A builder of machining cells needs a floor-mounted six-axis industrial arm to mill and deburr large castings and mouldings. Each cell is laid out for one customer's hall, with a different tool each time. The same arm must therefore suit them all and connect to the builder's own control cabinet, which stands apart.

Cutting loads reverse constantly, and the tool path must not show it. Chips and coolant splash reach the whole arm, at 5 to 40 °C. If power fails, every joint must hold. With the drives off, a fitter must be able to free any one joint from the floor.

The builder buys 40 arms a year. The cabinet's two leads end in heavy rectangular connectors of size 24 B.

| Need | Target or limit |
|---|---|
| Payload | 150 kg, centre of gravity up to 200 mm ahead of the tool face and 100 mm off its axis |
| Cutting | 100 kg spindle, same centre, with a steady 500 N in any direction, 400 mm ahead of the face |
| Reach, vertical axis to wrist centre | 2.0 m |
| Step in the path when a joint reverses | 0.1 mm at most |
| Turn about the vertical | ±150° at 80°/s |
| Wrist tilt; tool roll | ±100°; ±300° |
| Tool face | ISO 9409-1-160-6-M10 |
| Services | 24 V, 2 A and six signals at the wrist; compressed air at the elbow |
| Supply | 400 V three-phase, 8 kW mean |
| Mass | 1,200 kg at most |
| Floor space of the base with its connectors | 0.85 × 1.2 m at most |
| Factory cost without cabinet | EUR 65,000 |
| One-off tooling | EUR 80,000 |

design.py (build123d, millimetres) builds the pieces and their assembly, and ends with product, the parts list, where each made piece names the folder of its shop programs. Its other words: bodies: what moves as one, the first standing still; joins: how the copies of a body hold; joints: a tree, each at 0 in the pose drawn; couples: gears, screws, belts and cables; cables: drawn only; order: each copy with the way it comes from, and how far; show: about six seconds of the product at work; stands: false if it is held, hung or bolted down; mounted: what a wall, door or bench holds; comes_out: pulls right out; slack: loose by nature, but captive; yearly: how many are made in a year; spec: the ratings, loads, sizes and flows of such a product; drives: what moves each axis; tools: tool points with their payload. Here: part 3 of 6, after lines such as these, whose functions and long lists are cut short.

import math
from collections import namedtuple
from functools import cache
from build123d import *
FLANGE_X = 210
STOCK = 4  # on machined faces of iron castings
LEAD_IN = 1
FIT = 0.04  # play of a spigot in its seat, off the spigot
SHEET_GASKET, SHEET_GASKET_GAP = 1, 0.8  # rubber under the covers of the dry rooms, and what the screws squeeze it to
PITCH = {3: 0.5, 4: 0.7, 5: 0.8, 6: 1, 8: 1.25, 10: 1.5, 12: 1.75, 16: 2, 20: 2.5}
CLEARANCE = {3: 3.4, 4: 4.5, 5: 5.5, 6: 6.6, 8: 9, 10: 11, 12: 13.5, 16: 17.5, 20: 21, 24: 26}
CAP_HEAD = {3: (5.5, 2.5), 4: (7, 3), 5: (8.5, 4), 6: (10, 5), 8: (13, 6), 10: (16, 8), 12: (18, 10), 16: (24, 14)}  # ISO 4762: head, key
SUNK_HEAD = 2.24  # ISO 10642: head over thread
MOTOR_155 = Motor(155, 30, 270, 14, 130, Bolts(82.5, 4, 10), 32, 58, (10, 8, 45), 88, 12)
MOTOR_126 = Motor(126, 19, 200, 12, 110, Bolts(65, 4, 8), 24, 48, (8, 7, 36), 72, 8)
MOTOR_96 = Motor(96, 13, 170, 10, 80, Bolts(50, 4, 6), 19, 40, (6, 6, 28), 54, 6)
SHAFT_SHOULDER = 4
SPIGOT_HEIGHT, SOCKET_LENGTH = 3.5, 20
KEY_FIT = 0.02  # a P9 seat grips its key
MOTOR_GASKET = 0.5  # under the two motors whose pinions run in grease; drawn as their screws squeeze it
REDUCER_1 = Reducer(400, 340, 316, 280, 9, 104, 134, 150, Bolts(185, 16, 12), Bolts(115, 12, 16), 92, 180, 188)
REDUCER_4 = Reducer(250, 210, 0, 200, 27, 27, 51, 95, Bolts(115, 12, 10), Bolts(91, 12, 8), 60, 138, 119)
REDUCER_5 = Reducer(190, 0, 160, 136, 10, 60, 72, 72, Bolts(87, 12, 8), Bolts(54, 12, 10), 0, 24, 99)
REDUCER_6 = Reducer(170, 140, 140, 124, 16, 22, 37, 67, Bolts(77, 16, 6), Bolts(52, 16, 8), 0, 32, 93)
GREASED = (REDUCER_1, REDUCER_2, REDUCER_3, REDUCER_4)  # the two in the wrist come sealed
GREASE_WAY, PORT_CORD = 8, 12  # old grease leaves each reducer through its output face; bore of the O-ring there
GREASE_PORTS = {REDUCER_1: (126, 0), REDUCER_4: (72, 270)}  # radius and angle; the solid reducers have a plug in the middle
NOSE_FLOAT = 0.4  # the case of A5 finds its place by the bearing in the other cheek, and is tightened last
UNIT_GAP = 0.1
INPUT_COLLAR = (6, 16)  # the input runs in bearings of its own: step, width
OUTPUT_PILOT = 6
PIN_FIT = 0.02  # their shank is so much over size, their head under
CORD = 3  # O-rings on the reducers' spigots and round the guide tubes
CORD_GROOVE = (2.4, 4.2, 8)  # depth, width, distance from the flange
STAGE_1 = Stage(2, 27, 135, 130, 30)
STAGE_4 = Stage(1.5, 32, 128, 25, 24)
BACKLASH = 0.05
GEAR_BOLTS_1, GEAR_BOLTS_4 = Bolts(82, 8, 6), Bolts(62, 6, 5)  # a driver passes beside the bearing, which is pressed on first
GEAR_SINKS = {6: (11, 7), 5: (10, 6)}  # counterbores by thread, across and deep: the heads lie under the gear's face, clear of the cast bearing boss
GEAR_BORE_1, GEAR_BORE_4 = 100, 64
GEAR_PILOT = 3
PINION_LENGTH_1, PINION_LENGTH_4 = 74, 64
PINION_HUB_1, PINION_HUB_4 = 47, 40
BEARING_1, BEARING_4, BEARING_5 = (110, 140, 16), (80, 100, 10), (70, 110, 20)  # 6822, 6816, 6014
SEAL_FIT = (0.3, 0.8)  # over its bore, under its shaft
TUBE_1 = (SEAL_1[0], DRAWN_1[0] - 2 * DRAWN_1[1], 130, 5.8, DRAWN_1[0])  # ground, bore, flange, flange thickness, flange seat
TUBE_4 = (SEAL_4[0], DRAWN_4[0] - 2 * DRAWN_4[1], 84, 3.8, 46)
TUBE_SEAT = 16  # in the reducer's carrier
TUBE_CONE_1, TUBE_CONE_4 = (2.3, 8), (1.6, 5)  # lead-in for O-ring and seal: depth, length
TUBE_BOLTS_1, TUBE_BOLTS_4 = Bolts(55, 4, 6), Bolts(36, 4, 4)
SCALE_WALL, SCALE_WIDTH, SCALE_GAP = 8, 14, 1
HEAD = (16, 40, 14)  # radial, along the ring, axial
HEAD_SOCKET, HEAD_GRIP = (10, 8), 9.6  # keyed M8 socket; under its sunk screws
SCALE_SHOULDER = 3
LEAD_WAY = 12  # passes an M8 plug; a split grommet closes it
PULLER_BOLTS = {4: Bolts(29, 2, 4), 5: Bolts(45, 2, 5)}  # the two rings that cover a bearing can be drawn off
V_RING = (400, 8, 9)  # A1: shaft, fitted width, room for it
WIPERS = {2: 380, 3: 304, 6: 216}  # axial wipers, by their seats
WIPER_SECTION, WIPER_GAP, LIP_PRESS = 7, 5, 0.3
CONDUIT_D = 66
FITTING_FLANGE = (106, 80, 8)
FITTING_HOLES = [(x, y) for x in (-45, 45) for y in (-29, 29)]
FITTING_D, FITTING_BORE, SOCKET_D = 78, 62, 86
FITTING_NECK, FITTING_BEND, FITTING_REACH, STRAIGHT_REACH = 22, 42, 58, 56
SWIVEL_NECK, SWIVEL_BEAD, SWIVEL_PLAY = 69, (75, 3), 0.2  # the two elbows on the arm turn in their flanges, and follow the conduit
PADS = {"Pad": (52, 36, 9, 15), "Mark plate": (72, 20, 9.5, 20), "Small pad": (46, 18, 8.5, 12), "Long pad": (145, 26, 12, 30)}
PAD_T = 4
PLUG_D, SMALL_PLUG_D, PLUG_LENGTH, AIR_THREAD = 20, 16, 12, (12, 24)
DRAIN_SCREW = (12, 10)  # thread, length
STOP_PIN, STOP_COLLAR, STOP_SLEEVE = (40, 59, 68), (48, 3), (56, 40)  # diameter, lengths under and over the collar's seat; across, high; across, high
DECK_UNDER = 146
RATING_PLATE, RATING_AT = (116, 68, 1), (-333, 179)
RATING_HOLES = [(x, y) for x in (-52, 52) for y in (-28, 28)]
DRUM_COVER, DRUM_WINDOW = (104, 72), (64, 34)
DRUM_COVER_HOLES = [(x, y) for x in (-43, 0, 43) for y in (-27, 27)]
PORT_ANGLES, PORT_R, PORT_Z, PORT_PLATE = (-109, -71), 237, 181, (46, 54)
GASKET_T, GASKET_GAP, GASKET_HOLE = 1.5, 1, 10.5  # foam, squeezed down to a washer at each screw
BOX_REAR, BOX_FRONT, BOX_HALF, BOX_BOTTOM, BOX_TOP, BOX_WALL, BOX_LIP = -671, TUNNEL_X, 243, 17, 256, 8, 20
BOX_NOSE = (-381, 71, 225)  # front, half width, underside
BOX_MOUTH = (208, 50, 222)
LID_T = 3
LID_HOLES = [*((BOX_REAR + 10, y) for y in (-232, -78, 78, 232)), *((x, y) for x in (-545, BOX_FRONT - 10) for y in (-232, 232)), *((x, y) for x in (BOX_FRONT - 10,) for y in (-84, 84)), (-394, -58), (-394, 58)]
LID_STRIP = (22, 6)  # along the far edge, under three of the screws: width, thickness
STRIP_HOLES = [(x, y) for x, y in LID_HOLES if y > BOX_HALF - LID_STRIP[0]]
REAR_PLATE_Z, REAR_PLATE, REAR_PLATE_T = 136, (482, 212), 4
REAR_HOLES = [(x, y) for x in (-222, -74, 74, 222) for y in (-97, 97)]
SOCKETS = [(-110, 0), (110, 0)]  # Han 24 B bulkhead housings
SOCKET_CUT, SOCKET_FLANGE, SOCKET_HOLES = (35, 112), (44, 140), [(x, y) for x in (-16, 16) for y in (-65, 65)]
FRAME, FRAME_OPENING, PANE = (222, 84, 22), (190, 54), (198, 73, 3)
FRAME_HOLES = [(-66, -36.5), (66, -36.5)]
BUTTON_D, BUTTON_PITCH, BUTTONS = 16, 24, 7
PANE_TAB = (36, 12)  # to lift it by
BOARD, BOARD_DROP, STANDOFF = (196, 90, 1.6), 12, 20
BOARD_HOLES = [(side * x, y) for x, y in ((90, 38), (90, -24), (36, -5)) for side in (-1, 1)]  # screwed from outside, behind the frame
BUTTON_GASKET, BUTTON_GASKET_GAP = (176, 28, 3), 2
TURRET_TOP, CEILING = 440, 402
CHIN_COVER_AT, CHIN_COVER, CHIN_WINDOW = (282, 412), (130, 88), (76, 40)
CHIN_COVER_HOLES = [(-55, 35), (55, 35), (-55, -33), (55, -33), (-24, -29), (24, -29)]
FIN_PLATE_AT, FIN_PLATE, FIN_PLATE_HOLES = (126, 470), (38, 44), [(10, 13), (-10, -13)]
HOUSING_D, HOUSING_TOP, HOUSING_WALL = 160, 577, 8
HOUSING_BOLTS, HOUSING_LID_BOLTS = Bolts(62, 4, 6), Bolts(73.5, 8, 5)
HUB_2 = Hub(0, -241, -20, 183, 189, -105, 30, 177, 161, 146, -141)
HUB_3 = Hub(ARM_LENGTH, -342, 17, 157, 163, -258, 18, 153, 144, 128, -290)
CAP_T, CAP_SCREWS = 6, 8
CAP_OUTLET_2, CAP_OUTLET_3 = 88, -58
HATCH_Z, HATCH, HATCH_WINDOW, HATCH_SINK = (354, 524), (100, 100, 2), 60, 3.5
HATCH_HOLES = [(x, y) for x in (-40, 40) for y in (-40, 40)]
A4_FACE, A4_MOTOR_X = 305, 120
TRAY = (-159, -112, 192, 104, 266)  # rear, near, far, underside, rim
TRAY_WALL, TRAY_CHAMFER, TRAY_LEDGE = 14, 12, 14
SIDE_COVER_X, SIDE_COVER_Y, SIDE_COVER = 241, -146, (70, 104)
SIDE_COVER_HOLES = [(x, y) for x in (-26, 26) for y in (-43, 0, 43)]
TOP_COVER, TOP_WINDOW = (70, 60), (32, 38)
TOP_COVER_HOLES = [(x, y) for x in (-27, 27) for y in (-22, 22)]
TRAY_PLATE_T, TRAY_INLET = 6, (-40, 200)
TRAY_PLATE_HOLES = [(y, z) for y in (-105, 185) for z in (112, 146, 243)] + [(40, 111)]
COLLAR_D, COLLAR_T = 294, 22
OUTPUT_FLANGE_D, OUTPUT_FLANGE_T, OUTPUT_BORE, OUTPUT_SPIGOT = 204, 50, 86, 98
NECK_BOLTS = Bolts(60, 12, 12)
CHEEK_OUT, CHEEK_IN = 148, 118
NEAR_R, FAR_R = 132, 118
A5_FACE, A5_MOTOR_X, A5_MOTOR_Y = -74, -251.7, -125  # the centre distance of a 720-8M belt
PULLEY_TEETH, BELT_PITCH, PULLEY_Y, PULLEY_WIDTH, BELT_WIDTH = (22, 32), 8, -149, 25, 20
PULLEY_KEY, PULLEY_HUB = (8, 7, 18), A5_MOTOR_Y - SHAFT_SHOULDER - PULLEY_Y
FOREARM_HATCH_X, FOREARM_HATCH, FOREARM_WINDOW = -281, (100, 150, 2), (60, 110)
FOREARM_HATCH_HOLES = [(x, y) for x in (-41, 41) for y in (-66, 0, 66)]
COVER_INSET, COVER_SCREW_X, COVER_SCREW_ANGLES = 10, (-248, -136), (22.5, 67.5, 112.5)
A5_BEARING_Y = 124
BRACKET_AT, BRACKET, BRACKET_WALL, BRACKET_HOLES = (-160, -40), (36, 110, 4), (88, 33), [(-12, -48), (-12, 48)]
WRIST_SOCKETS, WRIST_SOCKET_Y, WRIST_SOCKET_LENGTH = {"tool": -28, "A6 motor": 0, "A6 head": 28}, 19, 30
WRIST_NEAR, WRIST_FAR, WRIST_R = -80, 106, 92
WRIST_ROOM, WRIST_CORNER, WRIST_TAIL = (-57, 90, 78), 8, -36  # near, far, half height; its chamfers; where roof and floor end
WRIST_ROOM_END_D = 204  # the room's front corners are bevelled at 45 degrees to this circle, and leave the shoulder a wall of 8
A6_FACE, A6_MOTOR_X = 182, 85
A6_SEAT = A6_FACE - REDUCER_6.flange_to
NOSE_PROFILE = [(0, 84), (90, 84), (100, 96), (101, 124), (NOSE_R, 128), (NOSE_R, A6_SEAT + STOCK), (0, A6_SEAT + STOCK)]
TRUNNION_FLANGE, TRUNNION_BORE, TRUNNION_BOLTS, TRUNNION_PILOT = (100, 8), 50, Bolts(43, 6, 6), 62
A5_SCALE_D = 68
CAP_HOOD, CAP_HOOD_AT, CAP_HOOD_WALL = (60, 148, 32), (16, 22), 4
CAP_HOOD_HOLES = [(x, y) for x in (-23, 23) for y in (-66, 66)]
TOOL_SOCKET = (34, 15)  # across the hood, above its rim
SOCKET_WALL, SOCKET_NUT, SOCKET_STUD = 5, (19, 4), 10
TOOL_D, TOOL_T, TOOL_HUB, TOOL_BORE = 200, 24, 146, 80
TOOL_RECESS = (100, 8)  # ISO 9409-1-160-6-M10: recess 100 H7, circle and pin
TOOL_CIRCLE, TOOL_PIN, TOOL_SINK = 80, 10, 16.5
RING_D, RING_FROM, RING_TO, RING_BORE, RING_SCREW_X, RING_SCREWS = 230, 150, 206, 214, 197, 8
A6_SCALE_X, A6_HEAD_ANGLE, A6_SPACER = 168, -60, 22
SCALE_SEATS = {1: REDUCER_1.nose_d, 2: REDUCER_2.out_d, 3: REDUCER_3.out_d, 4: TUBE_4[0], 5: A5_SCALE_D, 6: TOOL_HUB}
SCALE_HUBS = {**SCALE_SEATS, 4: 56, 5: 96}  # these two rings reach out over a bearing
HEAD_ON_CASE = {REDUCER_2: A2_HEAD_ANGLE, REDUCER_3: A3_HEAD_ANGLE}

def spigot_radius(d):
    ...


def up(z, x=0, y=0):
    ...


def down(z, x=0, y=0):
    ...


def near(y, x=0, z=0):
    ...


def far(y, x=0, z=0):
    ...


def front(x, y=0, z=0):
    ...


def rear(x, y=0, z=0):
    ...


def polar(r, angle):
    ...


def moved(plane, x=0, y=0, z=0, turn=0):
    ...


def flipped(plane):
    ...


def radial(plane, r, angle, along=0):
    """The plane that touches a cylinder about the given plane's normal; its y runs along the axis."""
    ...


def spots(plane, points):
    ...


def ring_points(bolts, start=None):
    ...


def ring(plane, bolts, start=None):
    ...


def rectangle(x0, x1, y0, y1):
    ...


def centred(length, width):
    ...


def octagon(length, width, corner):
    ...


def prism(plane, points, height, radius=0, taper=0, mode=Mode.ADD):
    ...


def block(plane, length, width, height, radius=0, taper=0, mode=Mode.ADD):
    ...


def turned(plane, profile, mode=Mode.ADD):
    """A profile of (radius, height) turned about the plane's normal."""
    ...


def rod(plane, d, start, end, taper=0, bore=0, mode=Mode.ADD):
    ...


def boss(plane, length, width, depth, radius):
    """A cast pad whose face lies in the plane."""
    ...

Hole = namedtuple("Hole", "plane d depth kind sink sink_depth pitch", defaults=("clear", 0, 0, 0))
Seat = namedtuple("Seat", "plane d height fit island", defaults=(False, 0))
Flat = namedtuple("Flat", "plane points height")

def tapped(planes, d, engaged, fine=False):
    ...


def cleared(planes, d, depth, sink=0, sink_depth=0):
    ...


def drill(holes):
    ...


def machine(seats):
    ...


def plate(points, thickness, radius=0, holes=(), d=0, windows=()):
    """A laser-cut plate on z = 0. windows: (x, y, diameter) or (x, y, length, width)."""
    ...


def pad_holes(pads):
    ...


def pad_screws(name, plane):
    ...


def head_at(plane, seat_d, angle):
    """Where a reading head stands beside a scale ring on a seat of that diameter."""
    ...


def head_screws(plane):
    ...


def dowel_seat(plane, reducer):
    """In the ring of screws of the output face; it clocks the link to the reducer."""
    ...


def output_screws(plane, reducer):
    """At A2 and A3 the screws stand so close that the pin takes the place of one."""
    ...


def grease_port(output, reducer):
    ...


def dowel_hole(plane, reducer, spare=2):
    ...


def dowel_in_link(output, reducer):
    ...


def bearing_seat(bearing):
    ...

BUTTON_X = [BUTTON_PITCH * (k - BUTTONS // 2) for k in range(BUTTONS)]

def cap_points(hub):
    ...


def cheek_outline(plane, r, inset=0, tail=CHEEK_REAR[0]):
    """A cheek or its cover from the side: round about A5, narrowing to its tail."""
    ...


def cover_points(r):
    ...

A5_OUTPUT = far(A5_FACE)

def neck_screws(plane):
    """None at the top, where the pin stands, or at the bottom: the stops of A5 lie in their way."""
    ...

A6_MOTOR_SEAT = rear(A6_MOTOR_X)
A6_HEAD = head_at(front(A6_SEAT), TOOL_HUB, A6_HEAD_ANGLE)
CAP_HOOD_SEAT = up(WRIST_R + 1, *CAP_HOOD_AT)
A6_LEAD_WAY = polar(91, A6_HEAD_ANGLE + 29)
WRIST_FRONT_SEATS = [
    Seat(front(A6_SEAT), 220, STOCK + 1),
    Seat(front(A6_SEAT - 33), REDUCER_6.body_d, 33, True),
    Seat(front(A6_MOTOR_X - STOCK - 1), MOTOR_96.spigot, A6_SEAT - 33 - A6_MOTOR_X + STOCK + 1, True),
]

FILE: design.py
WRIST_REAR_SEATS = [Flat(A6_MOTOR_SEAT, centred(110, 110), STOCK + 0.5)]
WRIST_NEAR_SEATS = [Seat(near(WRIST_NEAR), 166, STOCK + 1), Seat(near(A5_FACE), REDUCER_5.out_d, A5_FACE - WRIST_NEAR, True)]
WRIST_FAR_SEATS = [Seat(far(WRIST_FAR), 116, STOCK + 1), Seat(far(WRIST_ROOM[1] - 1), TRUNNION_PILOT, WRIST_FAR - WRIST_ROOM[1] + 1, True)]
WRIST_HOLES = [
    *tapped(ring(front(A6_SEAT), REDUCER_6.case_bolts), 6, 10),
    *tapped(head_screws(A6_HEAD), 4, 9),
    Hole(front(A6_SEAT, *A6_LEAD_WAY), LEAD_WAY, A6_SEAT - A6_MOTOR_X + 2),
    *tapped(ring(A6_MOTOR_SEAT, MOTOR_96.bolts), 6, 10),
    *tapped(ring(near(A5_FACE), REDUCER_5.out_bolts), 10, 18),
    dowel_in_link(A5_OUTPUT, REDUCER_5),
    *tapped(ring(far(WRIST_FAR), TRUNNION_BOLTS), 6, 17),
    *tapped(spots(CAP_HOOD_SEAT, CAP_HOOD_HOLES), 4, 7),
]


@cache
def wrist_casting():
    near_y, far_y, half = WRIST_ROOM
    with BuildPart() as casting:
        with BuildSketch(near(WRIST_FAR - 3)):
            Circle(WRIST_R)
            with Locations((50, 0)):
                Rectangle(100, 2 * WRIST_R)
        extrude(amount=WRIST_FAR - WRIST_NEAR - 6)
        turned(front(0), [(0, -100), (170, -100), (170, 30), (118, 84), (96, 101), (0, 101)], Mode.INTERSECT)
        turned(front(0), NOSE_PROFILE)
        rod(near(WRIST_NEAR), 162, -8, STOCK)
        rod(far(WRIST_FAR), 112, -8, STOCK)
        boss(CAP_HOOD_SEAT, *CAP_HOOD[:2], 12, 6)
        with BuildPart(mode=Mode.SUBTRACT):
            prism(rear(A6_MOTOR_X + 1, (near_y + far_y) / 2), octagon(far_y - near_y, 2 * half, WRIST_CORNER), 200, 6)
            rod(rear(A6_MOTOR_X + 1), WRIST_ROOM_END_D, 0, 200, -45, mode=Mode.INTERSECT)
        prism(rear(WRIST_TAIL), rectangle(-far_y, -near_y, -WRIST_R, WRIST_R), WRIST_R, mode=Mode.SUBTRACT)
        prism(moved(A6_MOTOR_SEAT, z=-4), octagon(MOTOR_96.side + 4, MOTOR_96.side + 4, 16), 4 + STOCK)
        rod(front(0), MOTOR_96.spigot - 2 * STOCK, 60, 160, mode=Mode.SUBTRACT)
        rod(front(A6_SEAT - 33 + STOCK), REDUCER_6.body_d - 2 * STOCK, 0, 50, mode=Mode.SUBTRACT)
        rod(near(A5_FACE - STOCK), REDUCER_5.out_d - 2 * STOCK, 0, 20, mode=Mode.SUBTRACT)
        rod(near(0), TRUNNION_PILOT + 8, 40, 100, mode=Mode.SUBTRACT)  # the boring head for the trunnion's seat passes here
        rod(far(0), TRUNNION_PILOT - 2 * STOCK, 60, 120, mode=Mode.SUBTRACT)
        block(flipped(moved(CAP_HOOD_SEAT, z=1)), 40, 110, 20, 10, mode=Mode.SUBTRACT)
    return casting.part


@cache
def make_wrist_body():
    with BuildPart() as wrist:
        add(wrist_casting())
        machine(WRIST_FRONT_SEATS + WRIST_REAR_SEATS + WRIST_NEAR_SEATS + WRIST_FAR_SEATS)
        drill(WRIST_HOLES)
    return wrist.part


# ================================================================ gears and turned pieces
def tooth_outline(module, teeth):
    """Involute teeth of 20 degrees, the first on +x."""
    pitch = module * teeth / 2
    base, tip, root = pitch * math.cos(math.radians(20)), pitch + module, pitch - 1.25 * module

    def half_angle(r):
        roll = math.acos(min(base / r, 1))
        return math.degrees((math.pi * module / 2 - BACKLASH) / (2 * pitch) + math.tan(math.radians(20)) - math.radians(20) - math.tan(roll) + roll)

    form = max(base, pitch - 0.95 * module)
    flank = [(r, half_angle(r)) for r in (form, (form + tip) / 2, tip)]
    foot = (root, min(flank[0][1] + math.degrees(0.22 * module / root), 170 / teeth))
    edges = []
    for k in range(teeth):
        a = 360 * k / teeth
        for side in (-1, 1):
            points = [polar(r, a + side * half) for r, half in flank]
            edges += [Edge.make_three_point_arc(*points), Edge.make_line(polar(foot[0], a + side * foot[1]), points[0])]
        edges += [Edge.make_line(polar(tip, a - flank[2][1]), polar(tip, a + flank[2][1])), Edge.make_line(polar(root, a + foot[1]), polar(root, a + 360 / teeth - foot[1]))]
    return Face(Wire(edges))


def keyway_top(motor):
    """DIN 6885: from the axis to the floor of the hub's keyway."""
    return motor.shaft / 2 + (3.3 if motor.key[0] > 6 else 2.8)


def pinion_profile(stage, motor, length, hub):
    bore, tip, teeth_from = motor.shaft / 2, stage.module * (stage.pinion + 2) / 2, length - stage.width - 4
    return [(bore + 0.5, 0), (hub / 2 - 0.5, 0), (hub / 2, 0.5), (hub / 2, teeth_from), (tip, teeth_from), (tip, length), (bore, length), (bore, 0.5)]


def pinion(stage, motor, length, hub):
    teeth_from = length - stage.width - 4
    with BuildPart() as part:
        turned(Plane.XY, [(min(r, hub / 2), z) for k, (r, z) in enumerate(pinion_profile(stage, motor, length, hub)) if k not in (3, 4)])
        extrude(tooth_outline(stage.module, stage.pinion).moved(Pos(0, 0, teeth_from)), length - teeth_from, dir=(0, 0, 1))
        rod(Plane.XY, motor.shaft, 1, length, mode=Mode.SUBTRACT)
        prism(Plane.XY, rectangle(0, keyway_top(motor), -motor.key[0] / 2, motor.key[0] / 2), length, mode=Mode.SUBTRACT)
    return part.part


PINION_1, PINION_4 = (STAGE_1, MOTOR_155, PINION_LENGTH_1, PINION_HUB_1), (STAGE_4, MOTOR_126, PINION_LENGTH_4, PINION_HUB_4)
WHEEL_1, WHEEL_4 = (STAGE_1, GEAR_BORE_1, BEARING_1, 8, GEAR_BOLTS_1), (STAGE_4, GEAR_BORE_4, BEARING_4, 6, GEAR_BOLTS_4)


def wheel_profile(stage, bore, bearing, step, bolts):
    tip, seat, top = stage.module * (stage.wheel + 2) / 2, bearing_seat(bearing), stage.width + step + bearing[2]
    return [(bore / 2 + 0.5, 0), (tip, 0), (tip, stage.width), (seat + 2, stage.width), (seat + 2, stage.width + step), (seat, stage.width + step), (seat, top - 1), (seat - 1, top), (bore / 2, top), (bore / 2, 0.5)]


def wheel_holes(stage, bore, bearing, step, bolts):
    return cleared(ring(up(stage.width), bolts), bolts.d, stage.width + 1, *GEAR_SINKS[bolts.d])


def wheel(stage, *sizes):
    root = stage.module * (stage.wheel - 4) / 2
    with BuildPart() as part:
        turned(Plane.XY, [(min(r, root), z) for r, z in wheel_profile(stage, *sizes)])
        drill(wheel_holes(stage, *sizes))
        with BuildSketch():
            add(tooth_outline(stage.module, stage.wheel))
            Circle(root, mode=Mode.SUBTRACT)
        extrude(amount=stage.width)
    return part.part


def make_a1_pinion():
    return pinion(*PINION_1)


def make_a4_pinion():
    return pinion(*PINION_4)


def make_a1_centre_gear():
    return wheel(*WHEEL_1)


def make_a4_centre_gear():
    return wheel(*WHEEL_4)


def turned_piece(profile, holes=()):
    with BuildPart() as part:
        turned(Plane.XY, profile)
        if holes:
            drill(holes)
    return part.part


COLLAR_PAD = ("Small pad", moved(up(COLLAR_T - 2), *polar(137.5, -105), turn=-15))
COLLAR_PROFILE = [(102.5, 0), (125, 0), (125, 1), (COLLAR_D / 2 - 2, 1), (COLLAR_D / 2, 3), (COLLAR_D / 2, COLLAR_T - 3), (COLLAR_D / 2 - 1, COLLAR_T - 2), (128, COLLAR_T - 2), (126, COLLAR_T), (102.5, COLLAR_T)]
COLLAR_HOLES = [*cleared(ring(up(COLLAR_T), REDUCER_4.case_bolts), 10, COLLAR_T + 1), *pad_holes([COLLAR_PAD])]
OUTPUT_FLANGE_PROFILE = [
    (OUTPUT_BORE / 2 + 1, 0), (OUTPUT_FLANGE_D / 2 - 1, 0), (OUTPUT_FLANGE_D / 2, 1), (OUTPUT_FLANGE_D / 2, OUTPUT_FLANGE_T - 3), (OUTPUT_FLANGE_D / 2 - 3, OUTPUT_FLANGE_T),
    (spigot_radius(OUTPUT_SPIGOT), OUTPUT_FLANGE_T), (spigot_radius(OUTPUT_SPIGOT), OUTPUT_FLANGE_T + OUTPUT_PILOT - 1), (OUTPUT_SPIGOT / 2 - 1, OUTPUT_FLANGE_T + OUTPUT_PILOT),
    (OUTPUT_BORE / 2, OUTPUT_FLANGE_T + OUTPUT_PILOT), (OUTPUT_BORE / 2, 1)]
A4_OUTLET = radial(up(0), OUTPUT_FLANGE_D / 2, GREASE_PORTS[REDUCER_4][1], 14)
OUTPUT_FLANGE_HOLES = [
    *cleared(output_screws(up(OUTPUT_FLANGE_T), REDUCER_4), 8, OUTPUT_FLANGE_T + 1),
    *tapped(neck_screws(up(OUTPUT_FLANGE_T)), NECK_BOLTS.d, 18),
    dowel_in_link(up(0), REDUCER_4), dowel_hole(up(OUTPUT_FLANGE_T, 0, NECK_BOLTS.r), REDUCER_4, 0),
    Hole(flipped(grease_port(up(0), REDUCER_4)), GREASE_WAY, 20), Hole(A4_OUTLET, GREASE_WAY, 36), *tapped([A4_OUTLET], DRAIN_SCREW[0], DRAIN_SCREW[1] + 1, fine=True),
]
TRUNNION_SCALE = CHEEK_OUT + 0.5 - WRIST_FAR
TRUNNION_PROFILE = [
    (TRUNNION_BORE / 2 + 2, -8), (TRUNNION_PILOT / 2 - 1, -8), (spigot_radius(TRUNNION_PILOT), -7), (spigot_radius(TRUNNION_PILOT), 0), (TRUNNION_FLANGE[0] / 2, 0), (TRUNNION_FLANGE[0] / 2, TRUNNION_FLANGE[1]),
    (BEARING_5[0] / 2 + 2, TRUNNION_FLANGE[1]), (BEARING_5[0] / 2 + 2, A5_BEARING_Y - WRIST_FAR), (bearing_seat(BEARING_5), A5_BEARING_Y - WRIST_FAR), (bearing_seat(BEARING_5), TRUNNION_SCALE - 0.5),
    (BEARING_5[0] / 2 - 0.5, TRUNNION_SCALE), (A5_SCALE_D / 2, TRUNNION_SCALE), (A5_SCALE_D / 2, TRUNNION_SCALE + SCALE_WIDTH - 0.5), (A5_SCALE_D / 2 - 1, TRUNNION_SCALE + SCALE_WIDTH + 0.5),
    (TRUNNION_BORE / 2 + 4, TRUNNION_SCALE + SCALE_WIDTH + 0.5), (TRUNNION_BORE / 2, TRUNNION_SCALE + SCALE_WIDTH - 3.5), (TRUNNION_BORE / 2, -6)]
TRUNNION_HOLES = cleared(ring(up(TRUNNION_FLANGE[1]), TRUNNION_BOLTS), 6, TRUNNION_FLANGE[1] + 1)
TOOL_FACE, TOOL_BACK, TOOL_DISH = FLANGE_X - A6_FACE, A6_SCALE_X - A6_FACE, 1
TOOL_FLOOR = TOOL_FACE - TOOL_RECESS[1]
TOOL_PROFILE = [  # the bore centres it on the reducer, the recess takes the spigot of the tool
    (TOOL_BORE / 2, 1), (TOOL_BORE / 2 + 1, 0), (REDUCER_6.out_d / 2 + 0.5, 0), (REDUCER_6.out_d / 2 + 0.5, TOOL_BACK + 1), (REDUCER_6.out_d / 2 + 1.5, TOOL_BACK), (TOOL_HUB / 2 - 1, TOOL_BACK), (TOOL_HUB / 2, TOOL_BACK + 1), (TOOL_HUB / 2, 0),
    (TOOL_HUB / 2 + 5, 0), (TOOL_HUB / 2 + 5, TOOL_FACE - TOOL_T), (TOOL_D / 2 - 1, TOOL_FACE - TOOL_T), (TOOL_D / 2, TOOL_FACE - TOOL_T + 1), (TOOL_D / 2, TOOL_FACE - 1), (TOOL_D / 2 - 1, TOOL_FACE),
    (64, TOOL_FACE), (63, TOOL_FACE - TOOL_DISH), (TOOL_RECESS[0] / 2 + 0.5, TOOL_FACE - TOOL_DISH), (TOOL_RECESS[0] / 2, TOOL_FACE - TOOL_DISH - 0.5),
    (TOOL_RECESS[0] / 2, TOOL_FLOOR), (TOOL_BORE / 2 + 0.5, TOOL_FLOOR), (TOOL_BORE / 2, TOOL_FLOOR - 0.5)]

RING_ANGLES = [360 * (k + 0.5) / RING_SCREWS for k in range(RING_SCREWS)]
TOOL_HOLES = [
    *cleared(ring(up(TOOL_FACE - TOOL_DISH), REDUCER_6.out_bolts), 8, TOOL_FACE - TOOL_DISH + 1, 14, TOOL_SINK - TOOL_DISH),
    *tapped(spots(up(TOOL_FACE), [polar(TOOL_CIRCLE, a) for a in range(0, 360, 30) if a != 90]), 10, 12),
    Hole(up(TOOL_FACE, 0, TOOL_CIRCLE), TOOL_PIN, 12, "ream"),
    *tapped(spots(up(TOOL_FACE), [polar(TOOL_CIRCLE, a) for a in (19, 161, 199, 341)]), 8, 11),
    dowel_in_link(up(0), REDUCER_6),
    *tapped([radial(Plane.XY, TOOL_D / 2, a, RING_SCREW_X - A6_FACE) for a in RING_ANGLES], 4, 5),
]
RING_LENGTH, RING_STEP = RING_TO - RING_FROM, FLANGE_X - TOOL_T - RING_FROM
RING_PROFILE = [(RING_BORE / 2, WIPER_SECTION), (WIPERS[6] / 2, WIPER_SECTION), (WIPERS[6] / 2, 0.5), (WIPERS[6] / 2 + 0.5, 0), (RING_D / 2 - 3, 0), (RING_D / 2, 5), (RING_D / 2, RING_LENGTH - 3), (RING_D / 2 - 6, RING_LENGTH), (TOOL_D / 2 + 0.1, RING_LENGTH), (TOOL_D / 2 + 0.1, RING_STEP + 1), (TOOL_D / 2 + 1.1, RING_STEP), (RING_BORE / 2, RING_STEP)]
RING_HOLES = cleared([radial(Plane.XY, RING_D / 2, a, RING_SCREW_X - RING_FROM) for a in RING_ANGLES], 4, (RING_D - TOOL_D) / 2 + 1, SUNK_HEAD * 4 + 0.6)


STOP_PIN_PROFILE = [
    (0, -STOP_PIN[1]), (STOP_PIN[0] / 2 - 1, -STOP_PIN[1]), (spigot_radius(STOP_PIN[0]), 1 - STOP_PIN[1]), (spigot_radius(STOP_PIN[0]), 0), (STOP_COLLAR[0] / 2, 0), (STOP_COLLAR[0] / 2, STOP_COLLAR[1]),
    (STOP_PIN[0] / 2 + 0.5, STOP_COLLAR[1]), (STOP_PIN[0] / 2, STOP_COLLAR[1] + 3), (STOP_PIN[0] / 2, STOP_PIN[2] - 2), (STOP_PIN[0] / 2 - 2, STOP_PIN[2]), (0, STOP_PIN[2])]


def make_stop_pin():
    """Of soft steel: hit at full speed it bends, at about 80 kN, and so takes up 3 kJ and spares the castings."""
    return turned_piece(STOP_PIN_PROFILE)


def make_a4_collar():
    return turned_piece(COLLAR_PROFILE, COLLAR_HOLES)


def make_a4_output_flange():
    return turned_piece(OUTPUT_FLANGE_PROFILE, OUTPUT_FLANGE_HOLES)


def make_trunnion():
    return turned_piece(TRUNNION_PROFILE, TRUNNION_HOLES)


def make_tool_flange():
    return turned_piece(TOOL_PROFILE, TOOL_HOLES)


def make_wrist_ring():
    return turned_piece(RING_PROFILE, RING_HOLES)


TUBE_LENGTH_1 = TURRET_TOP + 8 - DECK_UNDER + TUBE_1[3]
TUBE_FLANGE_X = A4_FACE + 4
TUBE_LENGTH_4 = TUBE_FLANGE_X + TUBE_4[3] - (A4_MOTOR_X - SCALE_WIDTH - 1 - TUBE_CONE_4[1])


def tube_profile(tube, length, cone):
    """Ground for its seals as far as the flange."""
    _, bore, _, flange, seat = tube
    r = bearing_seat(tube)
    return [(bore / 2, 0), (seat / 2, 0), (seat / 2, flange), (r, flange), (r, length - cone[1]), (r - cone[0], length), (bore / 2, length)]


def tube_flange(tube, bolts, stock=0):
    with BuildPart() as part:
        with BuildSketch():
            Circle(tube[2] / 2)
            Circle(tube[4] / 2 + 0.1, mode=Mode.SUBTRACT)
            with Locations(*ring_points(bolts)):
                Circle(CLEARANCE[bolts.d] / 2, mode=Mode.SUBTRACT)
        extrude(amount=tube[3] + stock)
    return part.part


def make_a1_guide_tube():
    return turned_piece(tube_profile(TUBE_1, TUBE_LENGTH_1, TUBE_CONE_1))


def make_a4_guide_tube():
    return turned_piece(tube_profile(TUBE_4, TUBE_LENGTH_4, TUBE_CONE_4))


def make_a1_tube_flange():
    return tube_flange(TUBE_1, TUBE_BOLTS_1)


def make_a4_tube_flange():
    return tube_flange(TUBE_4, TUBE_BOLTS_4)


# ================================================================ plates, lids and caps
def with_holes(blank, holes):
    with BuildPart() as part:
        add(blank)
        drill(holes)
    return part.part


def cap_blank(hub, outlet):
    with BuildPart() as cap:
        with BuildSketch():
            Ellipse(hub.cap_r / math.cos(math.radians(hub.tilt)), hub.cap_r, rotation=90)
            with Locations(*cap_points(hub)):
                Circle(CLEARANCE[6] / 2, mode=Mode.SUBTRACT)
            with Locations((0, outlet)):
                Circle(FITTING_BORE / 2, mode=Mode.SUBTRACT)
        extrude(amount=CAP_T)
    return cap.part


def fitting_holes(thickness, x, y):
    return tapped(spots(up(thickness, x, y), FITTING_HOLES), 6, thickness)


def make_shoulder_cap():
    return with_holes(cap_blank(HUB_2, CAP_OUTLET_2), fitting_holes(CAP_T, 0, CAP_OUTLET_2))


def make_elbow_cap():
    return with_holes(cap_blank(HUB_3, CAP_OUTLET_3), fitting_holes(CAP_T, 0, CAP_OUTLET_3))


TRAY_PLATE_HOLES_TAPPED = fitting_holes(TRAY_PLATE_T, -TRAY_INLET[0], TRAY_INLET[1])


def tray_plate_blank():
    _, near_y, far_y, under, rim = TRAY
    points = [(-far_y, under), (-near_y, under), (-near_y, rim - TRAY_CHAMFER), (-near_y - TRAY_CHAMFER, rim), (-far_y, rim)]
    return plate(points, TRAY_PLATE_T, 3, [(-y, z) for y, z in TRAY_PLATE_HOLES], 5, [(-TRAY_INLET[0], TRAY_INLET[1], FITTING_BORE)])


def make_elbow_plate():
    return with_holes(tray_plate_blank(), TRAY_PLATE_HOLES_TAPPED)


LID_OUTLINE = [(x, side * y) for side in (-1, 1) for x, y in [(BOX_REAR, BOX_HALF), (BOX_FRONT, BOX_HALF), (BOX_FRONT, BOX_NOSE[1]), BOX_NOSE[:2]][::-side]]


def make_box_lid():
    return plate(LID_OUTLINE, LID_T, 5, LID_HOLES, 5)


def make_lid_strip():
    return plate(rectangle(BOX_REAR, BOX_FRONT, BOX_HALF - LID_STRIP[0], BOX_HALF), LID_STRIP[1], 5, STRIP_HOLES, 5)


def make_lid_gasket():
    opening = ((BOX_REAR + BOX_FRONT) / 2, 0, BOX_FRONT - BOX_REAR - 2 * BOX_LIP, 2 * (BOX_HALF - BOX_LIP))
    return plate(LID_OUTLINE, GASKET_T, 5, windows=[opening, *((x, y, GASKET_HOLE) for x, y in LID_HOLES)])


CONNECTOR_PLATE_HOLES = tapped([p for at in SOCKETS for p in spots(up(REAR_PLATE_T, *at), SOCKET_HOLES)], 4, REAR_PLATE_T)


def connector_plate_blank():
    return plate(centred(*REAR_PLATE), REAR_PLATE_T, 5, REAR_HOLES, 5, [(*at, *SOCKET_CUT) for at in SOCKETS])


def make_connector_plate():
    return with_holes(connector_plate_blank(), CONNECTOR_PLATE_HOLES)


def make_plate_gasket():
    half, sill, head = BOX_MOUTH
    return plate(centred(*REAR_PLATE), GASKET_T, 5, windows=[(0, 0, 2 * half, head - sill), *((x, y, GASKET_HOLE) for x, y in REAR_HOLES)])


def make_button_gasket():
    return plate(centred(*BUTTON_GASKET[:2]), BUTTON_GASKET[2], 3, windows=[(x, 0, BUTTON_D - 0.5) for x in BUTTON_X])


def make_rating_plate():
    return plate(centred(*RATING_PLATE[:2]), RATING_PLATE[2], 5, RATING_HOLES, 4)


def make_drum_cover():
    return plate(centred(*DRUM_COVER), LID_T, 4, DRUM_COVER_HOLES, 6)


def make_port_plate():
    return plate(centred(*PORT_PLATE), LID_T, 3, [(0, 4)], PLUG_D)


def make_shoulder_cover():
    return plate(centred(*CHIN_COVER), LID_T, 5, CHIN_COVER_HOLES, 6)


def make_housing_lid():
    with BuildPart() as lid:
        with BuildSketch():
            Circle(HOUSING_D / 2)
            with Locations(*ring_points(HOUSING_LID_BOLTS)):
                Circle(CLEARANCE[5] / 2, mode=Mode.SUBTRACT)
        extrude(amount=LID_T)
    return lid.part


def make_arm_hatch():
    return plate(centred(*HATCH[:2]), HATCH[2], 8, HATCH_HOLES, 6)


def make_side_cover():
    return plate(centred(*SIDE_COVER), LID_T, 5, SIDE_COVER_HOLES, 6)


def make_top_cover():
    return plate(centred(*TOP_COVER), LID_T, 5, TOP_COVER_HOLES, 6)


def make_forearm_hatch():
    return plate(centred(*FOREARM_HATCH[:2]), FOREARM_HATCH[2], 8, FOREARM_HATCH_HOLES, 6)


def make_fin_plate():
    return plate(centred(*FIN_PLATE), LID_T, 3, FIN_PLATE_HOLES, 6)


def gasket(cover, opening, holes, d):
    """Between the outline of a cover and that of its opening."""
    with BuildPart() as part:
        with BuildSketch():
            add(cover)
            add(opening, mode=Mode.SUBTRACT)
            with Locations(*holes):
                Circle(CLEARANCE[d] / 2, mode=Mode.SUBTRACT)
        extrude(amount=SHEET_GASKET)
    return part.part


def square_gasket(size, radius, opening, holes):
    return gasket(RectangleRounded(*size[:2], radius), RectangleRounded(*opening, 8), holes, 6)


def cap_gasket(hub):
    stretch = 1 / math.cos(math.radians(hub.tilt))
    return gasket(*(Ellipse(r * stretch, r, rotation=90) for r in (hub.cap_r, hub.opening_r + 2)), cap_points(hub), 6)


def cheek_gasket(r):
    return gasket(*(cheek_outline(Plane.XY, r, inset) for inset in (0, COVER_INSET + 6)), cover_points(r), 5)


def make_drum_gasket():
    return square_gasket(DRUM_COVER, 4, DRUM_WINDOW, DRUM_COVER_HOLES)


def make_top_gasket():
    return square_gasket(TOP_COVER, 5, TOP_WINDOW, TOP_COVER_HOLES)


def make_arm_hatch_gasket():
    return square_gasket(HATCH, 8, (HATCH_WINDOW, HATCH_WINDOW), HATCH_HOLES)


def make_forearm_hatch_gasket():
    return square_gasket(FOREARM_HATCH, 8, FOREARM_WINDOW, FOREARM_HATCH_HOLES)


def make_housing_gasket():
    return gasket(Circle(HOUSING_D / 2), Circle(HOUSING_LID_BOLTS.r - 6), ring_points(HOUSING_LID_BOLTS), 5)


def make_shoulder_gasket():
    return cap_gasket(HUB_2)


def make_elbow_gasket():
    return cap_gasket(HUB_3)


def make_belt_cover_gasket():
    return cheek_gasket(NEAR_R)


def make_cable_cover_gasket():
    return cheek_gasket(FAR_R)


def pad_blank(name):
    length, width, radius, _ = PADS[name]
    return plate(centred(length, width), PAD_T, radius)


def pad_countersinks(name):
    return cleared(pad_screws(name, up(PAD_T)), 4, PAD_T + 1, SUNK_HEAD * 4)


def make_pad(name="Pad"):
    return with_holes(pad_blank(name), pad_countersinks(name))


def make_mark_plate():
    return make_pad("Mark plate")


def make_small_pad():
    return make_pad("Small pad")


def make_long_pad():
    return make_pad("Long pad")


def make_pane():
    tab, top = PANE_TAB[0] / 2, PANE[1] / 2
    corners = centred(*PANE[:2])
    return plate([*corners[:3], (tab, top), (tab, top + PANE_TAB[1]), (-tab, top + PANE_TAB[1]), (-tab, top), corners[3]], PANE[2], 2)


FRAME_FLOOR, FRAME_SINK = 4, 7
PANE_Z, PANE_Y, PANE_PLAY = FRAME[2] - PANE[2] - 3, (FRAME[1] - PANE[1]) / 2, 0.3


def make_window_frame():
    """Guards the brake release buttons; the pane is drawn up out of its slot to reach them."""
    with BuildPart() as frame:
        block(Plane.XY, *FRAME, 6)
        chamfer(frame.edges().group_by(Axis.Z)[-1], 1.5)
        block(up(FRAME_FLOOR), *FRAME_OPENING, FRAME[2], 3, mode=Mode.SUBTRACT)
        block(Plane.XY, BUTTON_GASKET[0] + 2, BUTTON_GASKET[1] + 2, BUTTON_GASKET_GAP, 4, mode=Mode.SUBTRACT)
        block(up(PANE_Z - PANE_PLAY, 0, PANE_Y + 1), PANE[0] + 2 * PANE_PLAY, PANE[1] + 2, PANE[2] + 2 * PANE_PLAY, mode=Mode.SUBTRACT)
        drill([Hole(up(FRAME_FLOOR, x), BUTTON_D + 1.5, FRAME_FLOOR + 1) for x in BUTTON_X])
        drill(cleared(spots(up(FRAME[2]), FRAME_HOLES), 4, FRAME[2] + 1, 7.6, FRAME_SINK))
    return frame.part


TOOL_SOCKET_SEAT = front(CAP_HOOD[0] / 2, *TOOL_SOCKET)
CAP_HOOD_GRIP = 9


def make_connector_hood():
    length, width, height = CAP_HOOD
    with BuildPart() as hood:
        block(Plane.XY, length, width, height, 5)
        chamfer(hood.edges().group_by(Axis.Z)[-1], 3)
        prism(Plane.XY, rectangle(CAP_HOOD_WALL - length / 2, length / 2 - SOCKET_WALL, 15 - width / 2, width / 2 - 15), height - CAP_HOOD_WALL, 4, mode=Mode.SUBTRACT)
        drill(cleared(spots(up(height), CAP_HOOD_HOLES), 4, height + 1, 8, height - CAP_HOOD_GRIP) + [Hole(TOOL_SOCKET_SEAT, 16.5, SOCKET_WALL + 1)])
    return hood.part


def bracket_socket(name):
    return rear(-SOCKET_WALL, WRIST_SOCKETS[name], WRIST_SOCKET_Y)


def make_socket_bracket():
    with BuildPart() as bracket:
        block(Plane.XY, *BRACKET, 4)
        prism(rear(0), rectangle(-BRACKET_WALL[0] / 2, BRACKET_WALL[0] / 2, 0, BRACKET_WALL[1]), SOCKET_WALL, 1.5)
        drill(cleared(spots(up(BRACKET[2]), BRACKET_HOLES), 4, BRACKET[2] + 1) + [Hole(bracket_socket(name), 16.5, SOCKET_WALL + 1) for name in WRIST_SOCKETS])
    return bracket.part


def make_brake_board():
    return plate(centred(*BOARD[:2]), BOARD[2], 0, windows=[(x, y, 3.2) for x, y in BOARD_HOLES])


# ================================================================ bought units
def motor_room(m):
    """Along the motor from its flange: where the winding, the brake and the encoder lie."""
    return -m.flange - 14, -0.62 * m.length, -0.68 * m.length, -0.82 * m.length, -0.85 * m.length, 8 - m.length


def motor_socket(m, belted=False):
    """The socket for the hybrid lead: power, brake, encoder and winding sensor."""
    if belted:
        return down(-m.length, 0, 0)
    return front(0, m.side / 2 + 12, 25 - m.length) if m == MOTOR_96 else front(m.side / 2, 0, 45 - m.length)


def motor_holes(m, belted):
    planes = ring(up(0), m.bolts)
    return [Hole(p, m.bolts.d, m.flange, "tap", pitch=PITCH[m.bolts.d]) for p in planes] if belted else cleared(planes, m.bolts.d, m.flange + 1)


def make_motor_stator(m, belted=False):
    iron_from, iron_to, brake_from, _, _, end = motor_room(m)
    journal, gap, back = m.shaft / 2 + 3 + UNIT_GAP, m.rotor_d / 2 + 0.8, m.side * 0.36
    with BuildPart() as stator:
        prism(down(0), octagon(m.side, m.side, m.corner), m.length, 6)
        chamfer(stator.edges().group_by(Axis.Z)[0], 3)
        for k in range(4):
            room = CAP_HEAD[m.bolts.d][0] / 2 + 4
            prism(moved(down(-m.flange), turn=45 + 90 * k), rectangle(m.bolts.r - room, m.side, -room, room), m.length, room - 1, mode=Mode.SUBTRACT)
        prism(down(0), octagon(m.side, m.side, m.corner * 0.45), m.flange, 3)
        turned(Plane.XY, [(0, 0), (spigot_radius(m.spigot), 0), (spigot_radius(m.spigot), SPIGOT_HEIGHT - 1), (m.spigot / 2 - 1, SPIGOT_HEIGHT), (0, SPIGOT_HEIGHT)])
        rod(motor_socket(m, belted), m.side / 5, -2, SOCKET_LENGTH)
        if m == MOTOR_96:  # its socket is angled, and lies outside the wrist body
            boss(moved(motor_socket(m), -2), 26, 22, 20, 3)
        turned(Plane.XY, [(0, 5), (journal, 5), (journal, iron_from + 2), (gap, iron_from + 2), (gap, iron_to - 2), (journal, iron_to - 2), (journal, brake_from), (back, brake_from), (back, end), (0, end)], Mode.SUBTRACT)
        drill(motor_holes(m, belted))
    return stator.part


def key_seat(m):
    return front(keyway_top(m) - 0.3 - m.key[1], 0, (m.shaft_length + SHAFT_SHOULDER) / 2)


def rotor_holes(m):
    return tapped([up(m.shaft_length)], m.tip_thread, round(1.5 * m.tip_thread))


def make_motor_rotor(m):
    iron_from, iron_to, _, brake_to, _, end = motor_room(m)
    r, journal = m.shaft / 2, m.shaft / 2 + 3
    with BuildPart() as rotor:
        turned(Plane.XY, [(0, m.shaft_length), (r - 1, m.shaft_length), (r, m.shaft_length - 1), (r, SHAFT_SHOULDER), (journal, SHAFT_SHOULDER), (journal, iron_from), (m.rotor_d / 2, iron_from),
                          (m.rotor_d / 2, iron_to), (journal, iron_to), (journal, brake_to), (5, brake_to), (5, end + 4), (0, end + 4)])
        block(key_seat(m), m.key[0] - KEY_FIT, m.key[2], 10, m.key[0] / 2 - 0.1, mode=Mode.SUBTRACT)
        drill(rotor_holes(m))
    return rotor.part


def make_motor_brake(m):
    _, _, brake_from, brake_to, _, _ = motor_room(m)
    with BuildPart() as brake:
        rod(Plane.XY, m.side * 0.68, brake_to, brake_from, bore=m.shaft + 6 + 2 * UNIT_GAP)
    return brake.part


def make_motor_encoder(m):
    *_, encoder_from, end = motor_room(m)
    with BuildPart() as encoder:
        rod(Plane.XY, 58, end, encoder_from, bore=10 + 2 * UNIT_GAP)
    return encoder.part


def make_motor_gasket(m):
    return plate(octagon(m.side, m.side, m.corner * 0.45), MOTOR_GASKET, 3, ring_points(m.bolts), m.bolts.d, [(0, 0, m.spigot + 2 * LEAD_IN)])


def make_diamond_pin(d, length):
    """The lower half is pressed in; the upper half is relieved toward the pilot, and bears on two lands."""
    shank, head, land = (d + PIN_FIT) / 2, (d - PIN_FIT) / 2, d / 6
    with BuildPart() as pin:
        turned(Plane.XY, [(0, 0), (0.4 * d, 0), (shank, 0.1 * d), (shank, length / 2), (head, length / 2), (head, length - 0.1 * d), (0.4 * d, length), (0, length)])
        for side in (0, 180):
            prism(moved(up(length / 2), turn=side), [(land, d / 2), (0.4 * d, 0), (land, -d / 2), (d, -d / 2), (d, d / 2)], length, mode=Mode.SUBTRACT)
    return pin.part


def make_key(width, height, length):
    with BuildPart() as key:
        block(Plane.XY, width, length, height, width / 2 - 0.1)
    return key.part


def cord_z(r):
    return -r.flange_to - CORD_GROOVE[2]


def case_holes(r):
    heads = tapped(head_screws(head_at(up(-r.nose), r.out_d, HEAD_ON_CASE[r])), 4, 7) if r in HEAD_ON_CASE else []
    return cleared(ring(up(-r.flange_from), r.case_bolts), r.case_bolts.d, r.flange_to - r.flange_from + 1) + heads


def make_reducer_case(r):
    bore, nose, body = r.out_d / 2 + UNIT_GAP, (r.nose_d if r.body_d else r.nose_d - NOSE_FLOAT) / 2, spigot_radius(r.body_d)
    floor, width = cord_bore(r) / 2, CORD_GROOVE[1]
    ahead = [(nose - 1, -r.nose), (nose, -r.nose - 1), (nose, -r.flange_from)] if r.nose_d else []
    groove = [(body, cord_z(r) + width / 2), (floor, cord_z(r) + width / 2), (floor, cord_z(r) - width / 2), (body, cord_z(r) - width / 2)] if r in GREASED else []
    behind = [(body, -r.flange_to), *groove, (body, 1 - r.length), (body - 1, -r.length)] if r.body_d else []
    with BuildPart() as case:
        turned(Plane.XY, [(bore, -r.nose), *ahead, (r.flange_d / 2, -r.flange_from), (r.flange_d / 2, -r.flange_to), *behind, (bore, -r.length)])
        if r == REDUCER_1:
            rod(Plane.XY, r.nose_d + 2 * SCALE_SHOULDER, -r.flange_from, -r.nose - SCALE_WIDTH, bore=r.nose_d - 2)
        drill(case_holes(r))
    return case.part


def input_body(r):
    """Diameter of the input gear inside the carrier, and where it begins."""
    return (r.hollow + 24, -r.length / 2) if r.hollow else (max(r.input_d, 40), -24)


def carrier_holes(r):
    if r == REDUCER_5:
        return cleared(ring(down(-r.length), r.out_bolts), r.out_bolts.d, r.length + 1, 17, 12)
    holes = tapped(output_screws(up(0), r), r.out_bolts.d, math.ceil(1.8 * r.out_bolts.d))
    if r == REDUCER_4:
        holes += tapped(ring(up(TUBE_FLANGE_X - A4_FACE), TUBE_BOLTS_4), 4, 8)
    if r in GREASE_PORTS:
        holes += [Hole(grease_port(up(0), r), GREASE_WAY, r.length / 2, "clear", PORT_CORD + 2 * CORD, CORD_GROOVE[0])]
    elif r in GREASED:
        holes += [*tapped([up(0)], PLUG_D, PLUG_LENGTH, fine=True), Hole(up(0), GREASE_WAY, -input_body(r)[1])]
    return holes


def make_reducer_carrier(r, tube=None):
    pilot, (gear, gear_from) = spigot_radius(r.out_d), input_body(r)
    bore, collar_to = gear / 2 + UNIT_GAP, gear_from - INPUT_COLLAR[1]
    spigot, high = {REDUCER_4: (OUTPUT_BORE, TUBE_FLANGE_X - A4_FACE), REDUCER_6: (TOOL_BORE, TOOL_FLOOR - 1)}.get(r, (0, 0))
    centre = [(r.hollow / 2, high), (spigot / 2 - 1, high), (spigot_radius(spigot), high - 1), (spigot_radius(spigot), 0)] if spigot else [(r.hollow / 2, 0)]
    pilot_length = OUTPUT_PILOT + 3
    with BuildPart() as carrier:
        turned(Plane.XY, [*centre, (pilot - 1, 0), (pilot, -1), (pilot, -pilot_length), (r.out_d / 2, -pilot_length - 0.5), (r.out_d / 2, -r.length),
                          (bore, -r.length), (bore, collar_to - UNIT_GAP), (bore + INPUT_COLLAR[0], collar_to - UNIT_GAP), (bore + INPUT_COLLAR[0], gear_from + UNIT_GAP), (r.hollow / 2, gear_from + UNIT_GAP)])
        if tube:
            depth, width, _ = CORD_GROOVE
            rod(Plane.XY, r.hollow + 2, -TUBE_SEAT, high, bore=tube[0] + 2 * UNIT_GAP)
            rod(up(-TUBE_SEAT / 2), tube[0] + 2 * depth, -width / 2, width / 2, mode=Mode.SUBTRACT)
            rod(down(high), tube[0] + 2 * (UNIT_GAP + LEAD_IN), 0, 2 * LEAD_IN, 30, mode=Mode.SUBTRACT)
        if r in HEAD_ON_CASE:
            rod(up(-r.nose), r.out_d + 2 * SCALE_SHOULDER, 0.5, 2, bore=r.out_d - 2)
        drill([*carrier_holes(r), dowel_hole(dowel_seat(up(0), r), r, 0)])
    return carrier.part


def input_holes(r):
    bolts = {REDUCER_1: GEAR_BOLTS_1, REDUCER_4: GEAR_BOLTS_4}.get(r)
    if bolts:
        return tapped(ring(down(-r.input_to), bolts), bolts.d, 12)
    return tapped([down(-r.input_to)], 8, 12) if r == REDUCER_5 else []


PULLEY_KEY_SEAT = front(keyway_top(MOTOR_126) - 0.3 - PULLEY_KEY[1], 0, PULLEY_Y - A5_FACE - PULLEY_WIDTH / 2)


def make_reducer_input(r, motor=None, pilot=0):
    gear, gear_from = input_body(r)
    end = -r.input_to
    with BuildPart() as shaft:
        if r.hollow:
            turned(Plane.XY, [(r.hollow / 2, gear_from), (gear / 2, gear_from), (gear / 2, end + 14), (r.input_d / 2, end + 14), (r.input_d / 2, end), (spigot_radius(pilot), end), (spigot_radius(pilot), end - GEAR_PILOT), (r.hollow / 2, end - GEAR_PILOT)])
            drill(input_holes(r))
        else:
            shoulder = -r.length if r != REDUCER_5 else PULLEY_Y - A5_FACE
            rod(Plane.XY, gear, shoulder, gear_from)
            turned(Plane.XY, [(0, shoulder), (r.input_d / 2, shoulder), (r.input_d / 2, end + 1), (r.input_d / 2 - 1, end), (0, end)])
        rod(Plane.XY, gear + 2 * INPUT_COLLAR[0], gear_from - INPUT_COLLAR[1], gear_from, bore=r.hollow)
        if r == REDUCER_5:
            block(PULLEY_KEY_SEAT, PULLEY_KEY[0] - KEY_FIT, PULLEY_KEY[2], 10, PULLEY_KEY[0] / 2 - 0.1, mode=Mode.SUBTRACT)
            drill(input_holes(r))
        if motor:
            rod(up(end), motor.shaft + 0.02, 0, motor.shaft_length, mode=Mode.SUBTRACT)
            prism(up(end), rectangle(0, keyway_top(motor), -motor.key[0] / 2, motor.key[0] / 2), motor.shaft_length, mode=Mode.SUBTRACT)
    return shaft.part


def ring_part(inner, outer, width, lead_in=0):
    with BuildPart() as part:
        rod(Plane.XY, outer, 0, width, bore=inner)
        if lead_in:
            chamfer(part.edges().filter_by(GeomType.CIRCLE).group_by(SortBy.RADIUS)[0], lead_in)
    return part.part


def make_bearing_ring(size, outer):
    """Half of a deep-groove ball bearing; the balls and seals go with the outer ring."""
    bore, outside, width = size
    middle = bore + (outside - bore) * 0.3
    if not outer:
        return ring_part(bore, middle, width, 0.6)
    land = outside - (outside - bore) * 0.3
    return turned_piece([(middle / 2 + 0.02, 1), (land / 2, 1), (land / 2, 0), (outside / 2 - 0.5, 0), (outside / 2, 0.5), (outside / 2, width), (land / 2, width), (land / 2, width - 1), (middle / 2 + 0.02, width - 1)])


def make_seal(size):
    shaft, outside, width = (size[0] - SEAL_FIT[1]) / 2, (size[1] + SEAL_FIT[0]) / 2, size[2]
    return turned_piece([(outside, 0), (outside, width), (shaft + 2, width), (shaft, width * 0.4), (shaft, width * 0.25), (shaft + 3, width * 0.25), (shaft + 4, width - 2), (outside - 2, width - 2), (outside - 2, 0)])


def cord_bore(r):
    return r.body_d - 2 * CORD_GROOVE[0]


def tube_cord_bore(tube):
    return tube[0] + 2 * (CORD_GROOVE[0] - CORD)


def make_o_ring(bore):
    with BuildPart() as cord:
        Torus((bore + CORD) / 2, CORD / 2)
    return cord.part


def make_v_ring():
    """Its lip runs on z = 0."""
    bore, width = V_RING[0] / 2 - LIP_PRESS, V_RING[1]
    return turned_piece([(bore, width), (bore, 2.5), (bore + 1.5, 2.5), (bore + 5.8, -LIP_PRESS), (bore + 6.8, 0.6), (bore + 3, 3.4), (bore + 5, 3.6), (bore + 5, width)])


def make_wiper(axis):
    """Its back lies on z = 0; the lip points outward, and runs on the face across the gap."""
    outside, body, face = (WIPERS[axis] + SEAL_FIT[0]) / 2, WIPER_SECTION, WIPER_SECTION + WIPER_GAP
    bore = WIPERS[axis] / 2 - body
    return turned_piece([(bore, 0), (outside, 0), (outside, body), (bore + 1.4, body), (bore + 3, face - 0.5), (bore + 2, face + LIP_PRESS), (bore, body)])


def puller_holes(axis):
    return tapped(ring(up(SCALE_WIDTH), PULLER_BOLTS[axis]), PULLER_BOLTS[axis].d, 8) if axis in PULLER_BOLTS else []


def make_scale(axis):
    with BuildPart() as scale_ring:
        add(ring_part(SCALE_SEATS[axis] + FIT, SCALE_HUBS[axis] + 2 * SCALE_WALL, SCALE_WIDTH, 0.5))
        if axis == 4:  # this lip stops it on the inner ring of the bearing
            rod(Plane.XY, SCALE_SEATS[axis] + 8, -1, 0, bore=SCALE_SEATS[axis] + 2)
        if axis in PULLER_BOLTS:
            drill(puller_holes(axis))
    return scale_ring.part


def make_reading_head():
    with BuildPart() as head:
        block(Plane.XY, *HEAD, 2)
        rod(far(HEAD[1] / 2, 0, HEAD[2] / 2), HEAD_SOCKET[0], 0, HEAD_SOCKET[1])
        drill(cleared(head_screws(up(HEAD[2])), 4, HEAD[2] + 1, 8, HEAD[2] - HEAD_GRIP))
    return head.part


def pulley_radius(teeth):
    """HTD 8M: the tips lie 0.686 inside the pitch line."""
    return teeth * BELT_PITCH / (2 * math.pi) - 0.686

def make_pulley(teeth, hub=0):
    r, rim = pulley_radius(teeth), (PULLEY_WIDTH - BELT_WIDTH - 1) / 2
    with BuildPart() as pulley:
        rod(Plane.XY, 2 * r, 0, PULLEY_WIDTH, bore=MOTOR_126.shaft + 0.02)
        if hub:
            rod(Plane.XY, 38, -hub, 0, bore=MOTOR_126.shaft + 0.02)
            for z in (0, PULLEY_WIDTH - rim):  # flanges keep the belt on
                rod(up(z), 60, 0, rim, bore=2 * r - 2)
        with BuildSketch(up(rim)):
            with PolarLocations(r - 1, teeth):
                Circle(2.6)
        extrude(amount=PULLEY_WIDTH - 2 * rim, mode=Mode.SUBTRACT)
        prism(up(-hub), rectangle(0, keyway_top(MOTOR_126), -MOTOR_126.key[0] / 2, MOTOR_126.key[0] / 2), PULLEY_WIDTH + hub, mode=Mode.SUBTRACT)
    return pulley.part


def make_belt():
    """Its back, without the teeth."""
    small, large = (pulley_radius(t) for t in PULLEY_TEETH)
    lean = math.degrees(math.asin((large - small) / -A5_MOTOR_X))
    with BuildPart() as belt:
        with BuildSketch():
            for back, mode in ((2.6, Mode.ADD), (0, Mode.SUBTRACT)):
                a, b = polar(large + back, 90 + lean), Vector(A5_MOTOR_X, 0) + Vector(polar(small + back, 90 + lean))
                with BuildLine():
                    ThreePointArc(a, (large + back, 0), (a[0], -a[1]))
                    Line((a[0], -a[1]), (b.X, -b.Y))
                    ThreePointArc((b.X, -b.Y), (A5_MOTOR_X - small - back, 0), b)
                    Line(b, a)
                make_face(mode=mode)
        extrude(amount=BELT_WIDTH)
    return belt.part


def fitting_mouth(angle):
    """Where the conduit leaves a fitting that turns by that angle toward +y."""
    if not angle:
        return up(STRAIGHT_REACH)
    way = Vector(0, *reversed(polar(1, angle)))
    return Plane(Vector(0, FITTING_BEND, FITTING_NECK) + Vector(0, -way.Z, way.Y) * FITTING_BEND + way * FITTING_REACH, (1, 0, 0), way)


def make_fitting_flange(swivel=False):
    with BuildPart() as flange:
        block(Plane.XY, *FITTING_FLANGE, 12)
        drill(cleared(spots(up(FITTING_FLANGE[2]), FITTING_HOLES), 6, FITTING_FLANGE[2] + 1))
        if swivel:
            rod(Plane.XY, SWIVEL_NECK + 2 * SWIVEL_PLAY, 0, FITTING_FLANGE[2], mode=Mode.SUBTRACT)
            rod(Plane.XY, SWIVEL_BEAD[0] + 2 * SWIVEL_PLAY, 0, SWIVEL_BEAD[1] + SWIVEL_PLAY, mode=Mode.SUBTRACT)
    return flange.part


def make_fitting(angle, swivel=False):
    mouth, foot = fitting_mouth(angle), FITTING_FLANGE[2] + SWIVEL_PLAY * swivel
    with BuildPart() as fitting:
        if swivel:
            rod(Plane.XY, SWIVEL_BEAD[0], SWIVEL_PLAY, SWIVEL_BEAD[1])
            rod(Plane.XY, SWIVEL_NECK, SWIVEL_BEAD[1], foot)
        else:
            add(make_fitting_flange())
        for d, mode in ((FITTING_D, Mode.ADD), (FITTING_BORE, Mode.SUBTRACT)):
            rod(Plane.XY, d - (mode == Mode.ADD), foot * (mode == Mode.ADD), FITTING_NECK if angle else STRAIGHT_REACH, mode=mode)
            if angle:
                with BuildSketch(up(FITTING_NECK)) as section:
                    Circle((d - (mode == Mode.ADD)) / 2)
                revolve(section.sketch, Axis((0, FITTING_BEND, FITTING_NECK), (-1, 0, 0)), angle, mode=mode)
                rod(mouth, d - (mode == Mode.ADD), -FITTING_REACH, 0, mode=mode)
        turned(mouth, [(FITTING_D / 2 - 2, -34), (SOCKET_D / 2 - 2, -32), (SOCKET_D / 2 - 2, -22), (SOCKET_D / 2 + 1, -21), (SOCKET_D / 2 + 1, -15), (SOCKET_D / 2 - 2, -14), (SOCKET_D / 2 - 2, 0), (FITTING_D / 2 - 2, 0)])
        for side in (90, 270):  # latches of the conduit's lock ring
            boss(radial(mouth, SOCKET_D / 2 + 3, side, -8), 22, 14, 6, 2)
        rod(mouth, CONDUIT_D + 1, -30, 0, mode=Mode.SUBTRACT)
    return fitting.part
